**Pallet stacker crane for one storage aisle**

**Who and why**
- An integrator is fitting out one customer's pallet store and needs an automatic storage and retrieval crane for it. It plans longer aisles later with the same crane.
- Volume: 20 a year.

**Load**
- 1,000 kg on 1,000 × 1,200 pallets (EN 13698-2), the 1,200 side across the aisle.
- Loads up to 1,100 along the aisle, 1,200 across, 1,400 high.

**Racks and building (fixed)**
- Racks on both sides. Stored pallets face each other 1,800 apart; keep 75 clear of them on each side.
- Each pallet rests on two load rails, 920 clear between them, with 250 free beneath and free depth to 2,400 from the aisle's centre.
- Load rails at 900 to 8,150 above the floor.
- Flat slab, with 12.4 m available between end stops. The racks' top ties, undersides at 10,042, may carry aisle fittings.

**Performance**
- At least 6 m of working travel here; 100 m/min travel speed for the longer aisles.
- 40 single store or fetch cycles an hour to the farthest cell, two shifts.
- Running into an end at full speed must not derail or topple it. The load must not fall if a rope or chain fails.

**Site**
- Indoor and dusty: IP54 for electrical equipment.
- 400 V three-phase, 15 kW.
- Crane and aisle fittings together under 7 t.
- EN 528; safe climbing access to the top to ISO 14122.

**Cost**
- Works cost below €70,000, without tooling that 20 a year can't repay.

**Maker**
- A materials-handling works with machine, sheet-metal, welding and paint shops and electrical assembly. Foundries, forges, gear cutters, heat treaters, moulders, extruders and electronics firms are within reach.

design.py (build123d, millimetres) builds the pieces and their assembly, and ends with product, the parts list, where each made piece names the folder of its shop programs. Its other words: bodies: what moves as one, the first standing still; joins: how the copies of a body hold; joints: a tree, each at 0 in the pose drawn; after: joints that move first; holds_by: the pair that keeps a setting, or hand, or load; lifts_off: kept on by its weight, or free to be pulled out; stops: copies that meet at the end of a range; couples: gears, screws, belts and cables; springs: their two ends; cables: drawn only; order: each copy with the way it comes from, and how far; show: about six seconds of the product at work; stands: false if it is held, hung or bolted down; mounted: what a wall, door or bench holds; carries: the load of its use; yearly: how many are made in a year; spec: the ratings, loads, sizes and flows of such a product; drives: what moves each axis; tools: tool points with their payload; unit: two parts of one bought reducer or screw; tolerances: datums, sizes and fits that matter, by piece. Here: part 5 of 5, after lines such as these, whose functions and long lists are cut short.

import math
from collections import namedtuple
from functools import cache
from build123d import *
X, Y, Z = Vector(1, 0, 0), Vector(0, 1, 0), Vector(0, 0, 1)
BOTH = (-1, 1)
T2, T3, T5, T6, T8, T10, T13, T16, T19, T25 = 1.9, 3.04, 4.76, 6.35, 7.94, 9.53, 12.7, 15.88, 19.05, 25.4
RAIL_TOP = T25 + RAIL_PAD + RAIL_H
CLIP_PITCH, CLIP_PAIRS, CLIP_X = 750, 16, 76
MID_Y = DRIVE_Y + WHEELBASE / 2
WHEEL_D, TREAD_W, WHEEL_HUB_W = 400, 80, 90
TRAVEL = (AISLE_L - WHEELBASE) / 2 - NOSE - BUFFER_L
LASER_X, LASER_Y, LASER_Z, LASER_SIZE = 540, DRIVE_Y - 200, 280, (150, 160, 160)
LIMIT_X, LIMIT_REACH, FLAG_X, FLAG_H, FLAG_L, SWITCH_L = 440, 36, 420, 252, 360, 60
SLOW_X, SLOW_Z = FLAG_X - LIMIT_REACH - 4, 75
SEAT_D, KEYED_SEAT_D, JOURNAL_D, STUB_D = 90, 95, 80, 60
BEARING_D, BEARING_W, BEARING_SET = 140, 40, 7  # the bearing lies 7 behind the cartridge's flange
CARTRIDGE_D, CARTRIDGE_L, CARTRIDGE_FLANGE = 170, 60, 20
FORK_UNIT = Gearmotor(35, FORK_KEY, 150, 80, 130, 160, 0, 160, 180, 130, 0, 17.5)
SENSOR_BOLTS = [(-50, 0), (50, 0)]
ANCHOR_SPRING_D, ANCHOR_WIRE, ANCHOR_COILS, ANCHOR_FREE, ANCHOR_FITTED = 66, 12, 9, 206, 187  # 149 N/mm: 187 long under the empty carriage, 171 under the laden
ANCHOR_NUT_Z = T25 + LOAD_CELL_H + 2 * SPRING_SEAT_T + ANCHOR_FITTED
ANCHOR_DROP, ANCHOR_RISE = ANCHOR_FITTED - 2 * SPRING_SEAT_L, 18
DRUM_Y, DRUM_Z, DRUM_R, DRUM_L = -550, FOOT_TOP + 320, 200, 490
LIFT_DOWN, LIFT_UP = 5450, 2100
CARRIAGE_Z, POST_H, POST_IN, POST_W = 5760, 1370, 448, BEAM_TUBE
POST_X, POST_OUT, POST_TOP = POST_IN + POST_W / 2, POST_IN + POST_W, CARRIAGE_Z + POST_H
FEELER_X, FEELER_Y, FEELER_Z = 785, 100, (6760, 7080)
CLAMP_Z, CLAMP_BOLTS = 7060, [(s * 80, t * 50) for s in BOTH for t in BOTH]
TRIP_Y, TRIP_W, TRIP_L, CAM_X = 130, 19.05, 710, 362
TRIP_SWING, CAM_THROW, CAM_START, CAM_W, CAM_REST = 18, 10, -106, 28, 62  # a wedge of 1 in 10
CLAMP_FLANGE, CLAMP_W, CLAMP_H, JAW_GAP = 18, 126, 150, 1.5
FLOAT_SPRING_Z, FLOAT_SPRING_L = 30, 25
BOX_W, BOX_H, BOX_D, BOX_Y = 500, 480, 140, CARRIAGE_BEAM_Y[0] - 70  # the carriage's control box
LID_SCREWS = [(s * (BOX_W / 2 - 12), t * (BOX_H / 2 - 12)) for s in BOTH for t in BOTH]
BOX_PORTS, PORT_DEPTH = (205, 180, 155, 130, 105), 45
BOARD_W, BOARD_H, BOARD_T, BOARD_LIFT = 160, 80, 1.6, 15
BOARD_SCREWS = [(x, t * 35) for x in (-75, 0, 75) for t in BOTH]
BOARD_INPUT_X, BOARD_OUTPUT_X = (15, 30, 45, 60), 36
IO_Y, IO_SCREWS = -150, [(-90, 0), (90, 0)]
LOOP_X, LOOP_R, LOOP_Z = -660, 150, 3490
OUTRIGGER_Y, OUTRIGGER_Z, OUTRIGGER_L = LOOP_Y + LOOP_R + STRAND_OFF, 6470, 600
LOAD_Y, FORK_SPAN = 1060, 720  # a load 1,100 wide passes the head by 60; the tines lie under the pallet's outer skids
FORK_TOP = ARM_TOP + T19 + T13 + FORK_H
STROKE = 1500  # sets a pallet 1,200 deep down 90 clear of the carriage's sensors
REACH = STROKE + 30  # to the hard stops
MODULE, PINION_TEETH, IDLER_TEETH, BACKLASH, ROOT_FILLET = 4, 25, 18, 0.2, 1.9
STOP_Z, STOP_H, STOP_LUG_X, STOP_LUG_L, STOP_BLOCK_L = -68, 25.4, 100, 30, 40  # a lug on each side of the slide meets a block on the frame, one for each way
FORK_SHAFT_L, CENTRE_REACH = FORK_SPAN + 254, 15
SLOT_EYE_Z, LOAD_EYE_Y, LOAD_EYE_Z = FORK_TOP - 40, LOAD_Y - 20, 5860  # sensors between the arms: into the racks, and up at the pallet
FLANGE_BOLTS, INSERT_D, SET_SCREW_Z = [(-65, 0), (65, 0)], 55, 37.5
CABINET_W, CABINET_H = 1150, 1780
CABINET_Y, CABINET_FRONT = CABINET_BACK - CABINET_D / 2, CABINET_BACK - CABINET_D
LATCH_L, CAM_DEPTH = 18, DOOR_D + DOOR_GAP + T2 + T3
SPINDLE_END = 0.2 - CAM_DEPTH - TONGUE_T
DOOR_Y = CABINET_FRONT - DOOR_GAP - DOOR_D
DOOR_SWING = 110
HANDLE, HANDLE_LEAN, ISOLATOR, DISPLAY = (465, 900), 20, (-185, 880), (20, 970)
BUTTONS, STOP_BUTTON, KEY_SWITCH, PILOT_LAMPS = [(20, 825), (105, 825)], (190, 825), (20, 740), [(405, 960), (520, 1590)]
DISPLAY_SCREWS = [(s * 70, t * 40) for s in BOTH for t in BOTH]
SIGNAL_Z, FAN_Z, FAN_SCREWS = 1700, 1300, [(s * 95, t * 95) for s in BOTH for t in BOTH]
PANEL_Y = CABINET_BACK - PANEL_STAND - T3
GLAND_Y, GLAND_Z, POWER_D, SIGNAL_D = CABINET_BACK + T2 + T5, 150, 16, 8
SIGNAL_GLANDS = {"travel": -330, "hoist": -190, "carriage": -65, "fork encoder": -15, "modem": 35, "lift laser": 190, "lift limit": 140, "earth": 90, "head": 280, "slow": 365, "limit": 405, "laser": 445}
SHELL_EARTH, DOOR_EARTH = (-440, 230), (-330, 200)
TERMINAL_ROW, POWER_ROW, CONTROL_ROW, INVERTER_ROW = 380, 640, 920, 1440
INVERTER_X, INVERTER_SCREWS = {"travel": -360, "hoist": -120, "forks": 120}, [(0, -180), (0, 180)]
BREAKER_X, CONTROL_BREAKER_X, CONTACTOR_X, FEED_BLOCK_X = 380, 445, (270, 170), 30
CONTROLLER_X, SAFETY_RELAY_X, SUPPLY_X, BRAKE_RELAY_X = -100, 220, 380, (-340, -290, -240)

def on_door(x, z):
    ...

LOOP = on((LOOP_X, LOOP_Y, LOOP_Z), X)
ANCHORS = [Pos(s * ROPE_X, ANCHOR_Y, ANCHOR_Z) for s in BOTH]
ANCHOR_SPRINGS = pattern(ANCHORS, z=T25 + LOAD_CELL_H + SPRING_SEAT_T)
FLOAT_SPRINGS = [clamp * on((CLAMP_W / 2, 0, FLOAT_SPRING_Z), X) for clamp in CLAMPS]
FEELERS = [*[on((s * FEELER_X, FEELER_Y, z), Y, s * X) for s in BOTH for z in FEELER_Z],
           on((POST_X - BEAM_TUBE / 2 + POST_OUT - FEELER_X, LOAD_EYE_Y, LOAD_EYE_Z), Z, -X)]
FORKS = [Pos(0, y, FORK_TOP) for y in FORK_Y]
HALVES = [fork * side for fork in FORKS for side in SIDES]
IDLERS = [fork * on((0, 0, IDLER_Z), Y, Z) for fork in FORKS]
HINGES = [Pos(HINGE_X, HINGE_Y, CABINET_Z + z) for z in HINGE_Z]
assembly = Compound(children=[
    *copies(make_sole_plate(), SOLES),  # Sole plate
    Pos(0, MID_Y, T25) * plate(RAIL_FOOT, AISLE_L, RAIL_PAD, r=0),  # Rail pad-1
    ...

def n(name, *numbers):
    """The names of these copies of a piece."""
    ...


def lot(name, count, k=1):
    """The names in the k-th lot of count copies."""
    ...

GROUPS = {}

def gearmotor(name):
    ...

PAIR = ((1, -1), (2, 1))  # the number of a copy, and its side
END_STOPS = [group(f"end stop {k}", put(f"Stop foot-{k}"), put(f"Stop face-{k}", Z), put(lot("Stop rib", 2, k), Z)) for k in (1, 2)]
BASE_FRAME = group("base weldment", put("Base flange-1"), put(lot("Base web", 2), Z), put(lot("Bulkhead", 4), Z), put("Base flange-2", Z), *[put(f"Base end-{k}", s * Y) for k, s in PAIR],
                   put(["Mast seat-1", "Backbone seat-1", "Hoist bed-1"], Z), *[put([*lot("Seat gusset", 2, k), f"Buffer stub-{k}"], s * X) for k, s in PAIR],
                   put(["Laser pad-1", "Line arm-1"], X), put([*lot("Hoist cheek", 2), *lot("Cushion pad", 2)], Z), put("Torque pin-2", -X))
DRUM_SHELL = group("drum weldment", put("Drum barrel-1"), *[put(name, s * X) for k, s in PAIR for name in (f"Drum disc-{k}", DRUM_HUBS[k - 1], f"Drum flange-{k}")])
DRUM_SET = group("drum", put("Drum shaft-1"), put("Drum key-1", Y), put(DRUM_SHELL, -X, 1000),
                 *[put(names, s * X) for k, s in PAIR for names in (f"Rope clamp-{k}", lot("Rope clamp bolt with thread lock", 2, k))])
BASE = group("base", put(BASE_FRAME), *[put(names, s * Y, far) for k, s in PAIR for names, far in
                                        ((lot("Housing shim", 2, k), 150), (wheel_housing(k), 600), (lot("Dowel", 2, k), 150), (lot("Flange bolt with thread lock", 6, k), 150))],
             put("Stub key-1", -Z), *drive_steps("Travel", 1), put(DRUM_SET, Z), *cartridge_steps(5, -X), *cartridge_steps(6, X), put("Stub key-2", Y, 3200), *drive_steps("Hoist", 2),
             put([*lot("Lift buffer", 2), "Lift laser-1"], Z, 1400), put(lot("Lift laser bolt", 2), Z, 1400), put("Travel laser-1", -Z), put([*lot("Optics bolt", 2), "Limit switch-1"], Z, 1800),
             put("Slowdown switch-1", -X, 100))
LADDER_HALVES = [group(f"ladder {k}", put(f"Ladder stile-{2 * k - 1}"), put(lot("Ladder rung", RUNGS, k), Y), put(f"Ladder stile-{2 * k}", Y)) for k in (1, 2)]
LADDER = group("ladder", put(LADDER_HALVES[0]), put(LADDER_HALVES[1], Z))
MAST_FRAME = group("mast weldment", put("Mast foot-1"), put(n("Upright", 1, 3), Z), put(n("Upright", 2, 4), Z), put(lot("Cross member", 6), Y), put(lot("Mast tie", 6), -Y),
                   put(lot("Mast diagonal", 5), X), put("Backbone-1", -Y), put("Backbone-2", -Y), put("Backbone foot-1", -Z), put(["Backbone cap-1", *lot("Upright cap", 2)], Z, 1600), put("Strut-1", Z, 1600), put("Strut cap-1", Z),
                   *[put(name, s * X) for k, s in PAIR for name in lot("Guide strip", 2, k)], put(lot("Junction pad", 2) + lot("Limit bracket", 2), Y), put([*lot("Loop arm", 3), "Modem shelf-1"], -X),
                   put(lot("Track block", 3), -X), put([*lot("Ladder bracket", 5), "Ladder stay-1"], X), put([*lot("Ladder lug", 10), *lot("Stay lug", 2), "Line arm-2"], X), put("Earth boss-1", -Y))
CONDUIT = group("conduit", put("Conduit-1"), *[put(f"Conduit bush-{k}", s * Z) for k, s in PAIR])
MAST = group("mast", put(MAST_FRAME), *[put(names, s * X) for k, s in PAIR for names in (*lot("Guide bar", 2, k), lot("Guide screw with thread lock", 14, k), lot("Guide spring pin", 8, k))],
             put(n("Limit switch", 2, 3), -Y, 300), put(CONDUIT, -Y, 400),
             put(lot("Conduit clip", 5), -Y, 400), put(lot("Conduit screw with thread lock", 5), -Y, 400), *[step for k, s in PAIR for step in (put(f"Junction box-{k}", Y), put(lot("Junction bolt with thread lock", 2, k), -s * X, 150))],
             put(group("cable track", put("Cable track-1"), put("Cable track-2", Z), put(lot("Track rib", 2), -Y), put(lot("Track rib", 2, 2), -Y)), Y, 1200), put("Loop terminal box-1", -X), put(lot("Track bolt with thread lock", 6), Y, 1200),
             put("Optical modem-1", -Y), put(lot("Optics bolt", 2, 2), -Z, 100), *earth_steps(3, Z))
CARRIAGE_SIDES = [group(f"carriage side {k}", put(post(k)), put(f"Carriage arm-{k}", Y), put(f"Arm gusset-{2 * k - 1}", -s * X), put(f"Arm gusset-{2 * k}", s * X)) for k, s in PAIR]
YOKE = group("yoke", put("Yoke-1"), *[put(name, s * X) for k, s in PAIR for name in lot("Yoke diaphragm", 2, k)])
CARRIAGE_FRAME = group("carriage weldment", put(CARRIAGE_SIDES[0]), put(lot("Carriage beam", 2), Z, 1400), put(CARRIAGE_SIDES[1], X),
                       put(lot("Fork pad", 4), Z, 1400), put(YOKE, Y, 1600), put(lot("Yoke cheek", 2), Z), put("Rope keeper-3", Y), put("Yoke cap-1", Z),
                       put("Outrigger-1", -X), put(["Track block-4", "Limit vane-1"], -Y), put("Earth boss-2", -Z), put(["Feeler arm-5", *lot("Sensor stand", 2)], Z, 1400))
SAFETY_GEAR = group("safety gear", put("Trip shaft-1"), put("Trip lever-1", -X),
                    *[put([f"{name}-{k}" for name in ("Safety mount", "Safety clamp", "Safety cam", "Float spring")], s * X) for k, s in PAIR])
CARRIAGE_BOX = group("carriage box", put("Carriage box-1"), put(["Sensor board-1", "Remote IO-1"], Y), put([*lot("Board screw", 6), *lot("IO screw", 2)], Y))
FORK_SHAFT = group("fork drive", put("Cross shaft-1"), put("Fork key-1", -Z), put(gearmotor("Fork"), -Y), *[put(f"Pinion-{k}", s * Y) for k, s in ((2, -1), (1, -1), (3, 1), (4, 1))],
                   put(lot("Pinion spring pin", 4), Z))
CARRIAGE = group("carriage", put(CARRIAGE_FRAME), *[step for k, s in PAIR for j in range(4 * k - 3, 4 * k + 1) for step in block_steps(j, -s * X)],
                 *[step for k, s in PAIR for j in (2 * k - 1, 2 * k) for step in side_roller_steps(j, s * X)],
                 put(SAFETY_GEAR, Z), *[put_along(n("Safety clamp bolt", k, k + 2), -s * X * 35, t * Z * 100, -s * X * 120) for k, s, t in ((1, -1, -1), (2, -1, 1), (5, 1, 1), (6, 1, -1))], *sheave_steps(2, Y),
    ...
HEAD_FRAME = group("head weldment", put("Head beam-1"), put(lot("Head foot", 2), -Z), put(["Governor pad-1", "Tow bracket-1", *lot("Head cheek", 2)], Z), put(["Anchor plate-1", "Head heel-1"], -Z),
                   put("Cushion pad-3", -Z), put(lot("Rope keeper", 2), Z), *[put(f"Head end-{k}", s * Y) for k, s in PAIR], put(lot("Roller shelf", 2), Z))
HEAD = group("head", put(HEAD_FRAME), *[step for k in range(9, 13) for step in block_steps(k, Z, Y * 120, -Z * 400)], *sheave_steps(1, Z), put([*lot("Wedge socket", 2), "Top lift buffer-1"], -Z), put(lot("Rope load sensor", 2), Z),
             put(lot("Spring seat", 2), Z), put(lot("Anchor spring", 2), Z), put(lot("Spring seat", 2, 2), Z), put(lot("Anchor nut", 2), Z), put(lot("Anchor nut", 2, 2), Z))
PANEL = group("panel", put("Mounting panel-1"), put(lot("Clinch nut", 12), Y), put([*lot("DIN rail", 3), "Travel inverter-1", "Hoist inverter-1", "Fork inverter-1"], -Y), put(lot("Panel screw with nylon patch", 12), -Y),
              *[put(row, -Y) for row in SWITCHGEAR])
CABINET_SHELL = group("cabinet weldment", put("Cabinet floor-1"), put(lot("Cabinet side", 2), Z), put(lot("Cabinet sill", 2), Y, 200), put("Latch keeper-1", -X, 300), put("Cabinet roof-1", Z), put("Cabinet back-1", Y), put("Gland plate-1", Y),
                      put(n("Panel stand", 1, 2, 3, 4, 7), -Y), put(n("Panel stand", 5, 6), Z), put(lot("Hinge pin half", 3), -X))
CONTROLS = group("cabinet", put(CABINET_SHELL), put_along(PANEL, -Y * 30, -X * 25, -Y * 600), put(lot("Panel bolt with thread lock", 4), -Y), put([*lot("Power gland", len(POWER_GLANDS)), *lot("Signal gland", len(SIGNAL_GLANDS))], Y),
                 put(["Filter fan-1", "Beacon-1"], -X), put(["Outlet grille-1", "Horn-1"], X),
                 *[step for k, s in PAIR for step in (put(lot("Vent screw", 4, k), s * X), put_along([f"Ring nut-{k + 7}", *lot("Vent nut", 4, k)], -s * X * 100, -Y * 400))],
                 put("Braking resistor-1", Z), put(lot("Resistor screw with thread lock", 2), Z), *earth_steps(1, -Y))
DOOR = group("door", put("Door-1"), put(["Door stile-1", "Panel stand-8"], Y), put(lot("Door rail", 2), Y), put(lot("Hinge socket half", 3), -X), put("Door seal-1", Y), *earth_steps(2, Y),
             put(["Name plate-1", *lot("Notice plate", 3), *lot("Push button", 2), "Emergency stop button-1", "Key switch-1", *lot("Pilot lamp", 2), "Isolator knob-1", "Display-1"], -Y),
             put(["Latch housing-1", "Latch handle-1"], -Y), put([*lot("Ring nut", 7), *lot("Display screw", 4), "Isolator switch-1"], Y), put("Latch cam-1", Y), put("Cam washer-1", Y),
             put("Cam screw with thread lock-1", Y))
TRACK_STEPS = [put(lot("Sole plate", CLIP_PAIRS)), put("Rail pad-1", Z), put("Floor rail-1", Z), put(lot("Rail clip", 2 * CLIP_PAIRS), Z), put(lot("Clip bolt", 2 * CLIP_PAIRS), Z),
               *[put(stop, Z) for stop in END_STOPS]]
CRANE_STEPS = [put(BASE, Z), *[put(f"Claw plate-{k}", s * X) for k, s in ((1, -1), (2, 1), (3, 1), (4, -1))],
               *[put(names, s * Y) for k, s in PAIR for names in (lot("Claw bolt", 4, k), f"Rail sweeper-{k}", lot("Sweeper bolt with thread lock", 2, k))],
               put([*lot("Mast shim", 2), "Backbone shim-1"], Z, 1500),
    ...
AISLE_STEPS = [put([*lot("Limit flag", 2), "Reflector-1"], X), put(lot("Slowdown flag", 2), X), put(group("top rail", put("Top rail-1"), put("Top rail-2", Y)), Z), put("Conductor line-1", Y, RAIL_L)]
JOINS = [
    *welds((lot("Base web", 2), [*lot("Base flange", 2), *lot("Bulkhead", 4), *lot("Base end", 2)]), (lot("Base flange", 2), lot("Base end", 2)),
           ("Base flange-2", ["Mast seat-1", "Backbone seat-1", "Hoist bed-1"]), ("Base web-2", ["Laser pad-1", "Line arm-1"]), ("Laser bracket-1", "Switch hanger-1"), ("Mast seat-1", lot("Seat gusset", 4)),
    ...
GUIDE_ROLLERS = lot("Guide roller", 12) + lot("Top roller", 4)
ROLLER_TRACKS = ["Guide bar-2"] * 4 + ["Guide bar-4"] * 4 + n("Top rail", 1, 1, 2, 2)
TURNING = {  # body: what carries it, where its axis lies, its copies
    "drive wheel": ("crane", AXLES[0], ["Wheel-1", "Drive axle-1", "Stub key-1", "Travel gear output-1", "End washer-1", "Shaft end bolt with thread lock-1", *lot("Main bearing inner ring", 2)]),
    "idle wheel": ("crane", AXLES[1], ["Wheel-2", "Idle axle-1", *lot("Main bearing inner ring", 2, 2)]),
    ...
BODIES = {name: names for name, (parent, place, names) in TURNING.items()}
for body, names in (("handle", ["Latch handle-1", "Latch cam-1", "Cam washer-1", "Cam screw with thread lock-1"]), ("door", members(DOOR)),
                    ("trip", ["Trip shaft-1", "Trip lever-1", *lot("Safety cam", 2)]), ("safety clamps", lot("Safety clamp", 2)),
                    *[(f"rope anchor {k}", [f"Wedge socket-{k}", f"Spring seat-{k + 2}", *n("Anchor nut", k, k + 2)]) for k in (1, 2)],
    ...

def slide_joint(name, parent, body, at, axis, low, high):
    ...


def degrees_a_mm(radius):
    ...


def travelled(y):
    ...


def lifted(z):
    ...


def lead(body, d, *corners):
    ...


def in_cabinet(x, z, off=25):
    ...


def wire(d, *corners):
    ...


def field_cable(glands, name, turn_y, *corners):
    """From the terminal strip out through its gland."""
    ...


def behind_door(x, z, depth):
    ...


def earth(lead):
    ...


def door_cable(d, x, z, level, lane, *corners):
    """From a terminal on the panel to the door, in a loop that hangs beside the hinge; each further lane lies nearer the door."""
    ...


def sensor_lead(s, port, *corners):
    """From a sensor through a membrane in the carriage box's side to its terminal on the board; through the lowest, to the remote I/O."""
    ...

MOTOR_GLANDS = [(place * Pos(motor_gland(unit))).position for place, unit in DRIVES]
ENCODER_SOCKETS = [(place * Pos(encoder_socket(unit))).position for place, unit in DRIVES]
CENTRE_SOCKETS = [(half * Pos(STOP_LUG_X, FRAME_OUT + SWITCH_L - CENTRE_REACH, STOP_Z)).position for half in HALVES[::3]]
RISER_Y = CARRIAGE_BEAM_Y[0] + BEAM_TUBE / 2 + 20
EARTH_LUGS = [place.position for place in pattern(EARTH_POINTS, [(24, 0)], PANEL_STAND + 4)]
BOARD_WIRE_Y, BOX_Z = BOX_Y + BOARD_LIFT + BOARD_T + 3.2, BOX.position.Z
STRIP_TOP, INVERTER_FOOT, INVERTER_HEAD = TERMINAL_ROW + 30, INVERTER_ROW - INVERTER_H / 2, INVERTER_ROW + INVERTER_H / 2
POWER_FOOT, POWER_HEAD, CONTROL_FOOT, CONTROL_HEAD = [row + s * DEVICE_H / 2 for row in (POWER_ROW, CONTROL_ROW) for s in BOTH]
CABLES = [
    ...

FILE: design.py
    field_cable(SIGNAL_GLANDS, "slow", -1370, (365, -1370, 600), (300, LASER_Y + 85, 400), (300, LASER_Y + 85, SLOW_Z), (300, LASER_Y, SLOW_Z), (SLOW_X + LIMIT_REACH - SWITCH_L, LASER_Y, SLOW_Z)),
    field_cable(SIGNAL_GLANDS, "limit", -1370, (405, -1370, 600), (LIMIT_X, LASER_Y, 450), (LIMIT_X, LASER_Y, LASER_Z + T13 + SWITCH_L - LIMIT_REACH)),
    field_cable(SIGNAL_GLANDS, "laser", -1370, (445, -1370, 600), (490, LASER_Y - 150, 480), (LASER_X, LASER_Y - 150, LASER_Z - 80), (LASER_X, LASER_Y - 95, LASER_Z - 80)),
    # carriage
    lead("carriage", 12, (LOOP_X + 18, OUTRIGGER_Y, 6370), (LOOP_X + 18, 465, 6370), (-400, 465, 6370), (-400, 465, 5880), (-400, MOTOR_GLANDS[2].Y, 5880), (-400, MOTOR_GLANDS[2].Y, MOTOR_GLANDS[2].Z), MOTOR_GLANDS[2]),
    lead("carriage", SIGNAL_D, (LOOP_X, OUTRIGGER_Y, 6370), (LOOP_X, 480, 6370), (-380, 480, 6370), (-380, 480, 5860), (-380, 1110, 5860), (-380, 1110, 6120), ENCODER_SOCKETS[2] + (0, 212, 64),
         ENCODER_SOCKETS[2] + Z * 64, ENCODER_SOCKETS[2]),
    lead("carriage", SIGNAL_D, (LOOP_X, OUTRIGGER_Y, 6405), *[(x, BOX_Y + PORT_DEPTH, z) for x, z in ((LOOP_X, 6405), (-480, 6405), (-380, BOX_Z + BOX_PORTS[0]), (-110, BOX_Z + BOX_PORTS[0]), (-110, BOX_Z + IO_Y), (-75, BOX_Z + IO_Y))]),
    *[lead("carriage", 5, (x, BOARD_WIRE_Y, BOX_Z + IO_Y + 50), (x, BOARD_WIRE_Y, BOX_Z - BOARD_H / 2 + 2)) for x in (-BOARD_OUTPUT_X, BOARD_OUTPUT_X)],
    *[sensor_lead(s, 1 + k, (s * (FEELER_X - 25), FEELER_Y - 15, z), (s * (POST_OUT + 16 - 8 * k), FEELER_Y - 15, z)) for s in BOTH for k, z in enumerate(FEELER_Z)],
    sensor_lead(-1, 4, CENTRE_SOCKETS[0], (-STOP_LUG_X, RISER_Y, FORK_TOP + STOP_Z), (-330, RISER_Y, FORK_TOP + STOP_Z)),
    sensor_lead(1, 4, CENTRE_SOCKETS[1], (STOP_LUG_X, 1585, FORK_TOP + STOP_Z), (330, 1585, FORK_TOP + STOP_Z), (330, 1530, 6100), (330, 1530, 5890), (330, RISER_Y, 5890)),
    sensor_lead(1, 0, FEELERS[4].position + (25, 0, -15), (310, LOAD_EYE_Y, LOAD_EYE_Z - 15), (310, 600, LOAD_EYE_Z - 15), (350, 520, LOAD_EYE_Z - 15), (350, RISER_Y, LOAD_EYE_Z - 15)),
    *[sensor_lead(s, 3, (s * (POST_X - 30), LOAD_Y, SLOT_EYE_Z), (s * 420, LOAD_Y, SLOT_EYE_Z), (s * 420, LOAD_Y, 5890), (s * 420, RISER_Y, 5890)) for s in BOTH],
    # earth
    earth(lead("crane", 6, in_cabinet(SHELL_EARTH[0], TERMINAL_ROW - 30), in_cabinet(SHELL_EARTH[0], 300), EARTH_LUGS[0] + Z * 14, EARTH_LUGS[0])),
    earth(door_cable(6, SHELL_EARTH[0], STRIP_TOP, 450, 0, (DOOR_EARTH[0], 330, 110), (DOOR_EARTH[0], 280, EARTH_LUGS[1].Y - DOOR_Y), (DOOR_EARTH[0], DOOR_EARTH[1] + 24, EARTH_LUGS[1].Y - DOOR_Y))),
    earth(field_cable(SIGNAL_GLANDS, "earth", -1155, (0, -1155, 650), (0, -1155, EARTH_LUGS[2].Z), EARTH_LUGS[2])),
    earth(lead("carriage", 6, (EARTH_LUGS[3].X, OUTRIGGER_Y, EARTH_LUGS[3].Z), EARTH_LUGS[3])),
    # cabinet, 400 V
    door_cable(12, 320, STRIP_TOP, 480, 1, (-210, 360, 110), (-210, 700, 50), (-210, ISOLATOR[1] - 50, 50)),
    door_cable(12, BREAKER_X - 12, POWER_HEAD, 740, 1, (-160, 620, 90), (-160, 740, 50), (-160, ISOLATOR[1] - 50, 50)),
    *[wire(10, (a, z), (a, z + rise), (b, z + rise), (b, z)) for a, b, z, rise in ((BREAKER_X, CONTACTOR_X[0], POWER_FOOT, -50), (CONTACTOR_X[0] + 10, CONTACTOR_X[1] - 10, POWER_HEAD, 45),
                                                                                  (CONTACTOR_X[1], FEED_BLOCK_X, POWER_FOOT, -50))],
    *[wire(10, (20 + 20 * k, POWER_HEAD), (20 + 20 * k, 1120 + 25 * k), (x + 20, 1120 + 25 * k), (x + 20, INVERTER_FOOT)) for k, x in enumerate(INVERTER_X.values())],
    *[wire(d, (x, INVERTER_FOOT, 60), (x, 520, 60), (x, 460), (x, STRIP_TOP)) for d, x in ((12, -400), (SIGNAL_D, -380), (10, 100), (SIGNAL_D, 120))],
    *[wire(d, (x, INVERTER_FOOT, 145), (x, 580, 145), (x, 460), (x, STRIP_TOP)) for d, x in ((12, -180), (SIGNAL_D, -160), (10, -140))],
    *[wire(10, (a, INVERTER_HEAD, 60), (a, INVERTER_HEAD + 60, 60), (b, INVERTER_HEAD + 60, 60), (b, INVERTER_HEAD, 60))
      for a, b in ((INVERTER_X["travel"] + 30, INVERTER_X["hoist"] - 30), (INVERTER_X["hoist"] + 30, INVERTER_X["forks"] - 30))],
    wire(6, (0, POWER_HEAD), (0, 790), (BRAKE_RELAY_X[2] + 12, 790), (BRAKE_RELAY_X[2] + 12, CONTROL_FOOT)),
    *[wire(6, (x, CONTROL_FOOT), (x, STRIP_TOP)) for x in (*BRAKE_RELAY_X, CONTROLLER_X, SAFETY_RELAY_X)],
    wire(6, (BREAKER_X + 15, POWER_FOOT), (BREAKER_X + 15, POWER_FOOT - 35), (CONTROL_BREAKER_X, POWER_FOOT - 35), (CONTROL_BREAKER_X, POWER_FOOT)),
    wire(6, (CONTROL_BREAKER_X, POWER_HEAD), (CONTROL_BREAKER_X, 760), (SUPPLY_X + 15, 830), (SUPPLY_X + 15, CONTROL_FOOT)),
    # cabinet, 24 V
    *[wire(5, (a, CONTROL_HEAD, 45), (a, z, 45), (b, z, 45), (b, CONTROL_HEAD, 45)) for a, b, z in ((SUPPLY_X - 15, SAFETY_RELAY_X, 1000), (SUPPLY_X, CONTROLLER_X + 70, 1015), (CONTROLLER_X + 85, SAFETY_RELAY_X - 12, 995),
                                                                                                   *[(CONTROLLER_X - 60 - 10 * k, x, 1030 - 15 * k) for k, x in enumerate(BRAKE_RELAY_X)])],
    *[wire(5, (SAFETY_RELAY_X + s * 15, CONTROL_FOOT, 60), (SAFETY_RELAY_X + s * 15, 830, 60), (x, 760, 60), (x, POWER_HEAD, 60)) for s, x in zip((1, -1), CONTACTOR_X)],
    *[wire(6, (CONTROLLER_X + 25 * k, CONTROL_HEAD, 75), (CONTROLLER_X + 25 * k, 1060, 75), (x + 35, 1220, 75), (x + 35, INVERTER_FOOT, 75)) for k, x in enumerate(INVERTER_X.values())],
    *[wire(5, (CONTROLLER_X + x, CONTROL_HEAD, 60), (CONTROLLER_X + x, 1050 + x, 60), (CONTROLLER_X + x, 1050 + x, PANEL_Y - CABINET_Y), (s * lane, 1050 + x, PANEL_Y - CABINET_Y),
           (s * lane, z, PANEL_Y - CABINET_Y), (s * (CABINET_W / 2 - depth), z, PANEL_Y - CABINET_Y))
      for x, s, lane, z, depth in ((-40, -1, 472, FAN_Z, 80), (-25, -1, 462, SIGNAL_Z, 45), (10, 1, 462, SIGNAL_Z, 45))],
    *[wire(6, (SAFETY_RELAY_X + x, CONTROL_HEAD, 70), (SAFETY_RELAY_X + x, z, 70), (SAFETY_RELAY_X + x, z, 115), (INVERTER_X[name] + 60, z, 115), (INVERTER_X[name] + 60, INVERTER_FOOT, 115))
      for name, x, z in (("travel", -10, 1085), ("hoist", 10, 1100))],  # the encoders' signals
    door_cable(6, SAFETY_RELAY_X - 8, CONTROL_FOOT, 770, 2, (KEY_SWITCH[0], 650, 110), (*KEY_SWITCH, 110), (*KEY_SWITCH, 45)),
    door_cable(6, SAFETY_RELAY_X + 10, CONTROL_FOOT, 800, 3, (STOP_BUTTON[0], 680, 110), (*STOP_BUTTON, 110), (*STOP_BUTTON, 45)),
    door_cable(SIGNAL_D, CONTROLLER_X + 40, CONTROL_FOOT, 830, 4, (-40, 710, 110), (-40, DISPLAY[1], 110), (*DISPLAY, 110), (*DISPLAY, 16)),
    *[lead("door", 4, behind_door(*at, 45), behind_door(*at, 62 + 8 * k), behind_door(DISPLAY[0] - 6 + 4 * k, DISPLAY[1] - 6, 62 + 8 * k), behind_door(DISPLAY[0] - 6 + 4 * k, DISPLAY[1] - 6, 16))
      for k, at in enumerate((*BUTTONS, *PILOT_LAMPS))],
]

# ---------------------------------------------------------------- pieces
ORANGE, TEAL, DARK, BLACK, GREY = "#cc7f1e paint", "#1d5565 paint", "#1e2022 paint", "black plastic", "#9aa2a4 paint"
MOTOR_BLUE, RAIL_BROWN, STEEL, BLACKENED, ZINC = "#12262d paint", "#5e4a22 paint", "steel", "blackened steel", "zinc steel"


def made(material, finish, names):
    return {name: {"folder": name.lower().replace(" ", "_"), "material": material, "finish": finish} for name in names.split(", ")}


def standard(size, names, finish=ZINC):
    return {name: {"bought": size, "finish": finish} for name in names.split(", ")}


def bought(what, finish, material, grams, *threads):
    return {"bought": what, "finish": finish, "material": material, "grams": grams, **({"threads": list(threads)} if threads else {})}


def thread(male, d, pitch, z0, z1, at=(0, 0)):
    return {"male": male, "d": d, "pitch": pitch, "from": [*at, z0], "to": [*at, z1]}


def gearmotor_pieces(name, what, kilograms):
    finishes = (MOTOR_BLUE, STEEL, MOTOR_BLUE, STEEL, BLACKENED, BLACK)
    return {copy[:-2]: bought(what, finish, "steel", 1000 * kg) for copy, finish, kg in zip(gearmotor(name), finishes, kilograms)}


ROLLER_THREAD, BARREL_THREAD = thread(True, 30, 1.5, -29, -60), thread(True, 22, 1, 0, -45)
OPTICS_THREADS = [thread(False, 8, 1.25, 0, 16, at) for at in SENSOR_BOLTS]
GUIDE_ROLLER, TOP_ROLLER = "stud type track roller bearing NUKRE 90, eccentric collar", "stud type track roller bearing 125 x 35, polyurethane tread, eccentric collar"
MAIN_BEARING, HUB_BEARING = "sealed spherical roller bearing BS2-2216-2RS 80 x 140 x 40", "sealed double-row cylindrical roller bearing NNF 5010 50 x 80 x 40"
FLANGE_UNIT, WELD_HINGE, LATCH = "oval flange ball bearing unit UCFL207, 35 bore", "weld-on lift-off hinge 16 x 100 with opening stop", "quarter-turn latch with key-locking lever handle"
GOVERNOR_UNIT, TENSIONER_UNIT = "overspeed governor, 200 wheel, trips at 0.45 m/s, with safety switch", "sprung tension pulley for a 6 mm governor rope, 200 wheel"
SAFETY_UNIT = "floating eccentric safety gear for a 60 mm guide, 2,500 kg a pair, hardened toothed cam with return spring"
COLLECTOR_UNIT, SAFE_SENSOR = "current collector trolley, 4 poles, 400 V 60 A, with towing fork", "inductive safety limit sensor M18, range 8 mm, 24 V 0.5 W, M12 plug"
PIECES = {
    **made("structural steel S355", ORANGE, "Base flange, Base web, Bulkhead, Base end, Mast seat, Backbone seat, Seat gusset, Hoist bed, Hoist cheek, Torque pin, Cushion pad, Laser pad, "
           "Housing flange, Housing side, Nose plate, Housing top, Roller plate, Torque beam, Torque hanger, Mast foot, Backbone foot, Upright, Backbone, Cross member, Mast tie, Backbone cap, "
           "Mast diagonal, Line arm, Rope keeper, Post back, Sensor stand, Limit vane, Nose bar, Buffer stub, Roller block, Roller shelf, Ladder lug, Stay lug, Ladder stay, "
           "Strut, Strut cap, Upright cap, Junction pad, Limit bracket, Modem shelf, Loop arm, Track block, Head foot, Head heel, Head beam, Head cheek, Head end, Anchor plate, Governor pad, Tow bracket, "
           "Post face, Post inner, Post outer, Post pad, Post diaphragm, Carriage arm, Carriage beam, Arm gusset, Yoke, Yoke diaphragm, Yoke cheek, Yoke cap, Fork pad, Feeler arm, Outrigger"),
    **made("structural steel S355", DARK, "Sole plate, Rail clip, Laser bracket, Cabinet bearer, Guide strip, Cable track, Track rib, Drum barrel, Drum hub, Plain drum hub, "
           "Drum disc, Drum flange, Trip shaft, Trip lever, Fork side, Fork foot, Fixed rack, Rack carrier, Stop lug, Stop block, Torque boss, Tine plate, Switch hanger"),
    **made("structural steel S690", DARK, "Claw plate"),
    **made("alloy steel 42CrMo4", DARK, "Slide bar, Tine bar"),
    **made("spring steel", DARK, "Anchor spring"),
    **made("structural steel S355", BLACKENED, "Cartridge, End washer, Slide stay"),
    **made("structural steel S355", RAIL_BROWN, "Stop foot, Stop face, Stop rib"),
    **made("steel C45", DARK, "Guide bar"),
    **made("mild steel S235", "#8b7d55 paint", "Top rail"),
    **made("mild steel S235", DARK, "Limit flag, Slowdown flag, Ladder bracket, Ladder stile, Ladder rung"),
    **made("mild steel S235", ZINC, "Conduit, Spring seat, Loop axle, Outer spacer, Middle spacer, Roller spacer"),
    **made("steel C45", BLACKENED, "Sheave, Side roller, Pinion, Idler, Cross shaft"),
    **made("alloy steel 42CrMo4", BLACKENED, "Wheel, Drive axle, Idle axle, Drum shaft, Bearing pin, Eccentric pin, Idler pin"),
    **made("steel DC01", TEAL, "Cabinet floor, Cabinet roof, Cabinet side, Cabinet back, Cabinet sill, Latch keeper, Door"),
    **made("mild steel S235", TEAL, "Gland plate, Panel stand, Door stile, Door rail"),

    "Earth boss": {"folder": "panel_stand", "material": "mild steel S235", "finish": ORANGE},  # thread and face stay bare for the lug
    **made("galvanised steel DX51D", ZINC, "Mounting panel, Housing shim, Mast shim, Backbone shim"),
    **made("aluminium 5052-H32", "aluminium", "Deck, Name plate, Notice plate"),
    **made("acetal (POM)", BLACK, "Loop shoe, Loop pulley"),
    **made("FR4", "green plastic", "Sensor board"),
    **standard("ISO4017 M20x60", "Clip bolt", BLACKENED), **standard("ISO4017 M20x50", "Foot bolt"), **standard("ISO4017 M20x45", "Flange bolt with thread lock"), **standard("ISO4017 M16x60", "Torque bolt"),
    **standard("ISO4017 M16x40", "Cartridge bolt, Shaft end bolt with thread lock, Head bolt, Nose bolt with thread lock, Block bolt with thread lock"),  # grade 10.9
    **standard("ISO4017 M20x45", "Claw bolt", BLACKENED), **standard("ISO4017 M12x110", "Pin lock bolt", BLACKENED), **standard("ISO4017 M16x30", "Torque pin bolt with thread lock"),
    **standard("ISO4017 M12x35", "Buffer bolt", BLACKENED), **standard("ISO4017 M12x30", "Fork bolt, Carrier bolt, Stop bolt with thread lock", BLACKENED),
    **standard("ISO4017 M12x30", "Flange bearing bolt, Safety clamp bolt"), **standard("ISO4017 M12x25", "Cabinet bolt with thread lock"),
    **standard("ISO4017 M10x20", "Shoe bolt with thread lock"), **standard("ISO4017 M10x25", "Governor bolt"), **standard("ISO4017 M10x16", "Ladder bolt with thread lock"),
    **standard("ISO4017 M8x25", "Sweeper bolt with thread lock, Optics bolt, Rope clamp bolt with thread lock", BLACKENED), **standard("ISO4017 M8x20", "Lift laser bolt, Track bolt with thread lock"),
    **standard("ISO4017 M8x16", "Junction bolt with thread lock, Tow bolt, Panel bolt with thread lock, Resistor screw with thread lock, Earth bolt with thread lock"),
    **standard("ISO10642 M12x70", "Guide screw with thread lock", BLACKENED), **standard("ISO10642 M12x35", "Stay screw with thread lock", BLACKENED), **standard("ISO10642 M6x20", "Tine screw with thread lock", BLACKENED),
    **standard("ISO4762 M6x12", "Cam screw with thread lock, Conduit screw with thread lock, Deck screw with thread lock, Cover screw, Box bolt with thread lock"),
    **standard("ISO4762 M5x10", "Panel screw with nylon patch"),  # DIN 267-28; a liquid lock would crack the inverters' cases
    **standard("ISO4762 M5x12", "IO screw"), **standard("ISO4762 M4x16", "Vent screw"), **standard("ISO4762 M4x12", "Display screw"),
    **standard("ISO4762 M3x8", "Board screw"), **standard("ISO10511 M4", "Vent nut"), **standard("CLINCH M5", "Clinch nut"), **standard("ISO4035 M12", "Glide pad nut, Pin lock nut", BLACKENED),
    **standard("ISO7089 M16", "Fork roller washer", BLACKENED), **standard("ISO7089 M12", "Flange bearing washer"), **standard("ISO7089 M6", "Cam washer"),
    **standard("ISO4032 M20", "Anchor nut"), **standard("ISO4026 M6x10", "Set screw with thread lock", BLACKENED), **standard("ISO7089 M10", "Shoe washer"),
    **standard("ISO4035 M16x1.5", "Fork roller nut", BLACKENED), **standard("ISO2338 16x40", "Dowel", STEEL),
    **gearmotor_pieces("Travel", "helical-bevel gearmotor: reducer 15:1, AC motor 400 V 5.5 kW 1450 rpm, spring brake 55 N m, encoder, IP55", (56, 9, 36, 14, 9, 0.6)),
    **gearmotor_pieces("Hoist", "helical-bevel gearmotor: reducer 50:1, AC motor 400 V 7.5 kW 1450 rpm, spring brake 125 N m, encoder, IP55", (68, 14, 46, 18, 13, 0.6)),
    **gearmotor_pieces("Fork", "helical-bevel gearmotor: reducer 30:1 with friction torque limiter, AC motor 400 V 1.1 kW 1450 rpm, spring brake 10 N m, encoder, IP55", (12, 4.5, 9, 4, 2.5, 0.5)),
    "Floor rail": bought("crane rail ASCE 60, 12.4 m", RAIL_BROWN, "steel", 369000),
    "Rail pad": bought("steel-reinforced crane rail pad 108 x 7, 75 Shore A", "black rubber", "rubber NBR", 14500),
    "Conductor line": bought("enclosed conductor line, 4 poles, 400 V 60 A, with hangers", "#3b463f plastic", "PVC", 26000),
    "Current collector": bought(COLLECTOR_UNIT, "#3b463f plastic", "PA6", 1200),
    "Tow fork": bought(COLLECTOR_UNIT, DARK, "steel", 700),
    "Reflector": bought("laser reflector panel with floor bracket", "aluminium", "aluminium", 1200),
    "Travel buffer": bought("hydraulic crane buffer, 200 stroke, 16 kJ, rear flange", DARK, "steel", 10000),  # the laden crane has 12.3 kJ at full speed
    "Lift buffer": bought("polyurethane buffer 100 x 100, 80 Shore A, M12 stud", "black rubber", "TPU", 1000, thread(True, 12, 1.75, 0, -20)),
    "Top lift buffer": bought("cellular polyurethane buffer 100 x 190, M12 stud", "black rubber", "TPU", 1000, thread(True, 12, 1.75, 0, -20)),
    "Rail sweeper": bought("rail sweeper brush 80 wide", BLACK, "PA6", 150),
    "Main bearing inner ring": bought(MAIN_BEARING, STEEL, "steel", 1000),
    "Main bearing outer ring": bought(MAIN_BEARING, STEEL, "steel", 1400),
    "Hub bearing inner ring": bought(HUB_BEARING, STEEL, "steel", 330),
    "Hub bearing outer ring": bought(HUB_BEARING, STEEL, "steel", 420),
    "Flange bearing housing": bought(FLANGE_UNIT, DARK, "cast iron", 850),
    "Flange bearing inner ring": bought(FLANGE_UNIT, STEEL, "steel", 350, {"male": False, "d": 6, "pitch": 1, "from": [0, -INSERT_D / 2, SET_SCREW_Z], "to": [0, -FORK_UNIT.bore / 2, SET_SCREW_Z]}),
    "Lip seal": bought("radial shaft seal DIN 3760 80 x 100 x 10", "black rubber", "rubber NBR", 45),
    "Locating ring": bought("bearing locating ring 140 x 3", STEEL, "steel", 65),
    "Cartridge circlip": {**bought("circlip (snap ring) SB 140", BLACKENED, "spring steel", 34), "flexible": True},
    "Hub circlip": {**bought("circlip (snap ring) WRE 80", BLACKENED, "spring steel", 13), "flexible": True},
    "Pin circlip": {**bought("circlip DIN 471 50 x 2", BLACKENED, "spring steel", 10), "flexible": True},
    "Guide roller stud": bought(GUIDE_ROLLER, STEEL, "steel", 850, ROLLER_THREAD),
    "Guide roller": bought(GUIDE_ROLLER, BLACKENED, "steel", 1200),
    "Top roller stud": bought(TOP_ROLLER, STEEL, "steel", 850, ROLLER_THREAD),
    "Top roller": bought(TOP_ROLLER, BLACK, "steel", 1700),
    "Roller nut": bought("thin hexagon nut M30 x 1.5", ZINC, "steel", 110, thread(False, 30, 1.5, 0, 15)),
    "Fork roller": bought("needle roller cam follower KRV 35 PP", STEEL, "steel", 170, thread(True, 16, 1.5, -15.5, -32.5)),
    "Glide pad": bought("adjustable glide pad 30, UHMW polyethylene on a steel stud M12", "white plastic", "steel", 45, thread(True, 12, 1.75, 1.5, -23)),
    "Idler bush": bought("sintered bronze bush 20 x 26 x 60", "bronze", "sintered bronze", 90),
    "Stub key": bought("parallel key DIN 6885 A 18 x 11 x 160", STEEL, "steel", 245),
    "Drum key": bought("parallel key DIN 6885 A 25 x 14 x 63", STEEL, "steel", 160),
    "Fork key": bought("parallel key DIN 6885 A 10 x 8 x 100", STEEL, "steel", 62),
    "Pinion spring pin": bought("spring pin ISO 8752 8 x 50", BLACKENED, "spring steel", 12),
    "Guide spring pin": bought("spring pin ISO 8752 10 x 70", BLACKENED, "spring steel", 27),
    "Rope clamp": bought("drum rope clamp for 10 mm wire rope", ZINC, "steel", 220),
    "Wedge socket": bought("wedge socket EN 13411-7 for 10 mm rope, M20 rod", ZINC, "steel", 1800, thread(True, 20, 2.5, ANCHOR_NUT_Z + 80, ANCHOR_NUT_Z - 50)),
    "Rope load sensor": bought("ring force sensor 20 kN, 24 V, for overload and slack rope", STEEL, "stainless steel 304", 400),
    "Governor": bought(GOVERNOR_UNIT, DARK, "steel", 11000),
    "Governor wheel": bought(GOVERNOR_UNIT, DARK, "cast iron", 4000),
    "Tensioner": bought(TENSIONER_UNIT, DARK, "steel", 5000),
    "Tensioner wheel": bought(TENSIONER_UNIT, DARK, "cast iron", 4000),
    "Safety mount": bought(SAFETY_UNIT, DARK, "steel", 5200),
    "Safety clamp": bought(SAFETY_UNIT, DARK, "steel", 10500),
    "Float spring": bought(SAFETY_UNIT, STEEL, "spring steel", 6),  # 1.6 wire, 35 free; 40 N hold the clamp at the end of its rail
    "Safety cam": bought(SAFETY_UNIT, BLACKENED, "steel", 2200),
    "Blanking cap": bought("snap-in blanking cap for a 60 hole", BLACK, "LDPE", 15),
    "Conduit bush": bought("barbed push-in insulating bush for a 41 conduit", BLACK, "LDPE", 7),
    "Conduit clip": bought("one-hole conduit clip 41", ZINC, "steel", 70),
    "Junction box": bought("terminal box 200 x 100 x 140 with glands, IP65, 400 V 63 A", GREY, "aluminium", 1900),
    "Loop terminal box": bought("terminal box with six strain reliefs for travelling cables, 400 V 16 A", DARK, "aluminium", 900),
    "Carriage box": bought("aluminium enclosure 500 x 480 x 140 with membrane grommets, IP65", DARK, "aluminium", 4500, *[thread(False, 6, 1, BOX_D, BOX_D - 12, at) for at in LID_SCREWS],
                           *[thread(False, 3, 0.5, BOARD_LIFT, 3, at) for at in BOARD_SCREWS], *[thread(False, 5, 0.8, BOARD_LIFT, 3, (u, IO_Y)) for u, v in IO_SCREWS]),
    "Carriage box cover": bought("gasketed clear cover of the enclosure 500 x 480", "clear", "PC", 860),
    "Remote IO": bought("fail-safe remote I/O module 24 V 3 W, 16 inputs", "grey plastic", "PC", 450),
    "Photo sensor": bought("photoelectric sensor M18, 24 V 0.7 W, M12 plug", BLACK, "ABS", 70, thread(True, 18, 1, 0, -20)),
    "Fork centre switch": bought("inductive safety proximity sensor M12, range 4 mm, 24 V 0.3 W, M12 plug", "nickel", "brass", 30, thread(True, 12, 1, 0, -CENTRE_REACH)),
    **{name: bought(SAFE_SENSOR, "nickel", "brass", 60, thread(True, 18, 1, 0, -LIMIT_REACH)) for name in ("Limit switch", "Slowdown switch")},
    "Travel laser": bought("laser distance sensor 150 m, 24 V 6 W, M12 plug", DARK, "aluminium", 2400, *OPTICS_THREADS),
    "Lift laser": bought("laser distance sensor 20 m, 24 V 4 W, M12 plug", DARK, "aluminium", 900),
    "Optical modem": bought("optical data modem 24 V 5 W, M12 plug", DARK, "aluminium", 2500, *OPTICS_THREADS),
    "Power gland": bought("cable gland M25 x 1.5", "nickel", "brass", 60, thread(True, 25, 1.5, 0, -8)),
    "Signal gland": bought("cable gland M20 x 1.5", "nickel", "brass", 40, thread(True, 20, 1.5, 0, -8)),
    "DIN rail": bought("DIN rail 35 x 7.5, 970 long", ZINC, "steel", 340),
    "Travel inverter": bought("vector inverter motor drive 400 V 5.5 kW, 25 A peak", "dark grey plastic", "PC", 6000),
    "Hoist inverter": bought("vector inverter motor drive 400 V 7.5 kW, 32 A peak", "dark grey plastic", "PC", 6500),
    "Fork inverter": bought("vector inverter motor drive 400 V 1.1 kW, 6 A peak", "dark grey plastic", "PC", 2800),
    "Terminal strip": bought("terminal blocks with earth terminals, 400 V 57 A, rail clip", "grey plastic", "PA6", 2200),
    "Circuit breaker": bought("circuit breaker 3 poles 400 V 40 A, rail clip", "white plastic", "PA6", 380),
    "Control breaker": bought("circuit breaker 3 poles 400 V 6 A, rail clip", "white plastic", "PA6", 350),
    "Earth lug": bought("crimp ring terminal M8, 10 mm2", "nickel", "copper", 6),
    "Safety contactor": bought("safety contactor 3 poles 400 V 50 A, coil 24 V, rail clip", "dark grey plastic", "PA6", 900),
    "Distribution block": bought("fused distribution block 3 poles 400 V 63 A, rail clip", "grey plastic", "PA6", 400),
    "Controller": bought("programmable controller 24 V 12 W, 24 inputs, 16 outputs, rail clip", "dark grey plastic", "PC", 900),
    "Safety relay": bought("programmable two-channel safety relay with speed monitor and safe bus, 24 V, rail clip", "yellow plastic", "PA6", 300),
    "Power supply": bought("power supply 400 V to 24 V 10 A, rail clip", "grey plastic", "PC", 1000),
    "Brake contactor": bought("brake contactor with rectifier 400 V 3 A, coil 24 V, rail clip", "grey plastic", "PA6", 300),
    "Braking resistor": bought("braking resistor 47 ohm 2 kW in a guard, with thermostat", DARK, "steel", 5000),
    "Filter fan": bought("filter fan 24 V 12 W, 177 cut-out, IP54", "#1d5565 plastic", "ABS", 1000),
    "Outlet grille": bought("outlet grille with mat, 177 cut-out, IP54", "#1d5565 plastic", "ABS", 350),
    "Beacon": bought("flashing LED beacon 24 V 4 W on a stem, M22", "#e0701a plastic", "PC", 300, BARREL_THREAD),
    "Horn": bought("panel sounder 24 V 2 W, M22", "#4f7a7c plastic", "ABS", 200, BARREL_THREAD),
    "Push button": bought("push button 22 mm, 24 V", "white plastic", "PA6", 50, BARREL_THREAD),
    "Emergency stop button": bought("emergency stop button 22 mm, two break contacts, 24 V", "#a3201c plastic", "PA6", 90, BARREL_THREAD),
    "Key switch": bought("key selector switch 22 mm, 24 V", "nickel", "zinc", 90, BARREL_THREAD),
    "Pilot lamp": bought("LED pilot lamp 22 mm, 24 V 0.5 W", "white plastic", "PC", 30, BARREL_THREAD),
    "Ring nut": bought("panel nut M22 x 1", "nickel", "brass", 10, thread(False, 22, 1, 0, 5)),
    "Isolator knob": bought("padlockable rotary operator for a centre-mounted isolator", "grey plastic", "PA6", 180, thread(True, 22, 1, 0, -20)),
    "Isolator switch": bought("main isolator switch 3 poles 400 V 63 A, centre mounting", "grey plastic", "PA6", 450, thread(False, 22, 1, 0, 22)),
    "Display": bought("operator display with keypad 24 V 5 W", BLACK, "ABS", 450, *[thread(False, 4, 0.7, 0, 12, at) for at in DISPLAY_SCREWS]),
    "Hinge pin half": bought(WELD_HINGE, TEAL, "mild steel S235", 130),
    "Hinge socket half": bought(WELD_HINGE, TEAL, "mild steel S235", 100),
    "Door seal": bought("self-adhesive hollow EPDM foam door seal 20 x 18, 30 N a metre", "black rubber", "foam", 300),
    "Latch housing": bought(LATCH, "#4d6a66 paint", "zinc", 110, thread(True, 22, 1, 0, -LATCH_L)),
    "Latch handle": bought(LATCH, "#4d6a66 paint", "zinc", 450, thread(False, 6, 1, SPINDLE_END, SPINDLE_END + 14)),
    "Latch cam": bought("ramped latch tongue 45 long, 8 square", ZINC, "steel", 110),
}

product = {
    "name": "Aisle-bound pallet stacker crane (storage and retrieval robot)",
    "yearly": 20,
    "pieces": PIECES,
    "bodies": {"aisle": [], **dict(reversed(BODIES.items()))},
    "joins": JOINS,
    "joints": [
        {**slide_joint("travel", "aisle", "crane", (0, MID_Y, RAIL_TOP), Y, -TRAVEL, TRAVEL), "lifts_off": True},  # its weight keeps it on the rail, but the claws let it rise only 4
        slide_joint("lift", "crane", "carriage", (0, 0, CARRIAGE_Z + POST_H / 2), Z, -LIFT_DOWN, LIFT_UP),
        slide_joint("forks", "carriage", "tine 1", FORKS[0].position, X, -REACH, REACH),  # each tine rides on its slide, but its stroke counts from the carriage
        slide_joint("second tine", "carriage", "tine 2", FORKS[1].position, X, -REACH, REACH),
        *[slide_joint(f"slide {k}", "carriage", f"slide {k}", IDLERS[k - 1].position, X, -REACH / 2, REACH / 2) for k in (1, 2)],
        slide_joint("loop", "crane", "loop", LOOP.position, Z, -LIFT_DOWN / 2, LIFT_UP / 2),
        *[{"name": name, "type": "hinge", "on": parent, "moves": name, "at": place.position, "axis": place.z_axis.direction} for name, (parent, place, names) in TURNING.items()],
        slide_joint("clamp float", "carriage", "safety clamps", (0, 0, CLAMP_Z), Y, 0, JAW_GAP),
        {"name": "trip", "type": "hinge", "on": "safety clamps", "moves": "trip", "at": (0, TRIP_Y, CLAMP_Z), "axis": -X, "range": [0, TRIP_SWING], "after": {"clamp float": JAW_GAP}},  # the stopped governor rope lifts it
        *[{**slide_joint(f"rope anchor {k}", "crane", f"rope anchor {k}", place.position, Z, -ANCHOR_DROP, ANCHOR_RISE), "holds_by": "load"} for k, place in enumerate(ANCHORS, 1)],
        {"name": "door", "type": "hinge", "on": "crane", "moves": "door", "at": HINGES[1].position, "axis": -Z, "range": [0, DOOR_SWING], "after": {"handle": 90}, "lifts_off": True, "holds_by": "hand"},
        {"name": "handle", "type": "hinge", "on": "door", "moves": "handle", "at": on_door(*HANDLE).position, "axis": Y, "range": [0, 90], "holds_by": ["Latch handle-1", "Latch housing-1"]},
    ],
    "stops": [
        *[{"joint": "travel", "at": s * TRAVEL, "between": [f"Travel buffer-{k}", f"Stop face-{k}"]} for k, s in PAIR],
        {"joint": "door", "at": DOOR_SWING, "between": ["Door-1", "Hinge pin half-2"]},
        {"joint": "lift", "at": -LIFT_DOWN, "between": ["Carriage beam-1", "Lift buffer-1"]},
        {"joint": "lift", "at": LIFT_UP, "between": ["Yoke cap-1", "Top lift buffer-1"]},
        *[{"joint": "forks", "at": -s * REACH, "between": [f"Stop lug-{k}", f"Stop block-{k}"]} for k, s in PAIR],
        {"joint": "trip", "at": 0, "between": ["Safety cam-1", "Safety clamp-1"]},
        {"joint": "trip", "at": TRIP_SWING, "between": ["Safety cam-1", "Guide bar-2"]},
        {"joint": "clamp float", "at": 0, "between": ["Safety clamp-1", "Safety mount-1"]},
        {"joint": "clamp float", "at": JAW_GAP, "between": ["Safety clamp-1", "Guide bar-2"]},
        *[{"joint": f"rope anchor {k}", "at": -ANCHOR_DROP, "between": n("Spring seat", k + 2, k)} for k in (1, 2)],
        *[{"joint": f"rope anchor {k}", "at": ANCHOR_RISE, "between": [f"Wedge socket-{k}", "Anchor plate-1"]} for k in (1, 2)],
    ],
    "springs": [
        *[{"copy": f"Anchor spring-{k}", "from": ["crane", place.position], "to": [f"rope anchor {k}", place.position + Z * ANCHOR_FITTED]} for k, place in enumerate(ANCHOR_SPRINGS, 1)],
        *[{"copy": f"Float spring-{k}", "from": ["safety clamps", place.position], "to": ["carriage", place.position + Y * FLOAT_SPRING_L]} for k, place in enumerate(FLOAT_SPRINGS, 1)],
    ],
    "couples": [  # listed from each axis back to its motor; the force runs the other way, from the rotor
        *[{"follows": name, "drive": "travel", "between": [f"Wheel-{k}", "Floor rail-1"], "friction": True} for k, name in ((1, "drive wheel"), (2, "idle wheel"))],
        *[{"follows": f"roller {k}", "drive": "lift" if k <= 12 else "travel", "between": list(pair), "friction": True} for k, pair in enumerate(zip(GUIDE_ROLLERS[4:], ROLLER_TRACKS), 5)],
        *[{"follows": f"side roller {k}", "drive": "lift", "between": [f"Side roller-{k}", bar], "friction": True} for k, bar in enumerate(n("Guide bar", 2, 2, 4, 4), 1)],
        {"follows": "drum", "drive": "lift", "ratio": 2 * degrees_a_mm(DRUM_R), "cable": True},
        {"follows": "loop", "drive": "lift", "ratio": 0.5, "cable": True},
        {"follows": "idler 1", "drive": "forks", "ratio": degrees_a_mm(MODULE * IDLER_TEETH), "between": ["Idler-1", "Tine bar-1"]},
        {"follows": "slide 1", "drive": "idler 1", "ratio": 1 / degrees_a_mm(MODULE * IDLER_TEETH / 2), "between": ["Fixed rack-1", "Idler-1"]},
        {"follows": "cross shaft", "drive": "slide 1", "ratio": degrees_a_mm(MODULE * PINION_TEETH / 2), "between": ["Pinion-1", "Slide bar-1"]},
        {"follows": "slide 2", "drive": "cross shaft", "ratio": 1 / degrees_a_mm(MODULE * PINION_TEETH / 2), "between": ["Slide bar-4", "Pinion-4"]},
        {"follows": "idler 2", "drive": "slide 2", "ratio": degrees_a_mm(MODULE * IDLER_TEETH / 2), "between": ["Idler-2", "Fixed rack-2"]},
        {"follows": "second tine", "drive": "idler 2", "ratio": 1 / degrees_a_mm(MODULE * IDLER_TEETH), "between": ["Tine bar-2", "Idler-2"]},
        *[{"follows": f"{name.lower()} rotor", "drive": shaft, "ratio": ratio, "between": [f"{name} rotor-1", f"{name} gear output-1"], "unit": True}
          for name, shaft, ratio in (("Travel", "drive wheel", 15), ("Hoist", "drum", 50), ("Fork", "cross shaft", 30))],
    ],
    "drives": [
        {"joint": "travel", "by": ["Travel stator-1", "Travel rotor-1"], "rated": 2550, "peak": 5100, "speed": 2000, "brake": True},  # 510 N m at the wheel
        {"joint": "lift", "by": ["Hoist stator-1", "Hoist rotor-1"], "rated": 22500, "peak": 40000, "speed": 300, "brake": True},  # 2,320 N m at the drum, two ropes of two falls
        {"joint": "forks", "by": ["Fork stator-1", "Fork rotor-1"], "rated": 1900, "peak": 2800, "speed": 500, "brake": True},  # 200 N m at the pinions
    ],
    "tools": [{"on": f"Tine plate-{k}", "at": fork_top.position, "payload_kg": 500} for k, fork_top in enumerate(FORKS, 1)],  # the two tines share 1,000 kg
    "carries": [{"on": lot("Tine plate", 2), "newtons": 9810}],
    "cables": CABLES,
    "order": [*[{"group": name, "steps": steps} for name, steps in GROUPS.items()], *TRACK_STEPS, *CRANE_STEPS, *AISLE_STEPS],
    "show": [
        {"move": {**travelled(-2000), **lifted(-5380)}, "seconds": 1.5},
        {"move": {"forks": -STROKE}, "seconds": 0.7},
        {"move": lifted(-5260), "seconds": 0.3},
        {"move": {"forks": 0}, "seconds": 0.7},
        {"move": {**travelled(2000), **lifted(1600)}, "seconds": 1.8},
        {"move": {"forks": STROKE}, "seconds": 0.7},
        {"move": lifted(1480), "seconds": 0.3},
        {"move": {"forks": 0}, "seconds": 0.7},
        {"move": {**travelled(0), **lifted(0)}, "seconds": 0.8},
    ],
    "tolerances": {
        "together": [["Base end", "Housing flange"], ["Mast seat", "Mast foot"], ["Guide bar", "Guide strip"]],  # pin holes are reamed through both once aligned; those of the guide bars' spring pins only drilled
        "Cartridge": {"datums": [[100, 0, 0], [CARTRIDGE_D / 2, 0, -20]], "features": [{"at": [BEARING_D / 2, 0, -30], "size": "H7", "position": 0.05, "ra": 1.6}]},
        "Wheel": {"datums": [[60, 0, -WHEEL_HUB_W / 2], [SEAT_D / 2, 0, 0]], "features": [{"at": [SEAT_D / 2, 0, 0], "size": "H7", "ra": 0.8}]},
    },
    "stands": False,
    "mounted": [*lot("Sole plate", CLIP_PAIRS), *lot("Stop foot", 2), *lot("Limit flag", 2), *lot("Slowdown flag", 2), *lot("Top rail", 2), "Conductor line-1", "Reflector-1"],  # on the slab and the racks' top ties; their anchors are left out
    "spec": {
        "grams": 5300000,
        "volts": 400,
        "watts": 15000,
        "ip": 54,  # of cabinet, boxes and motors; conductor line and braking resistor are only finger-safe
    },
}
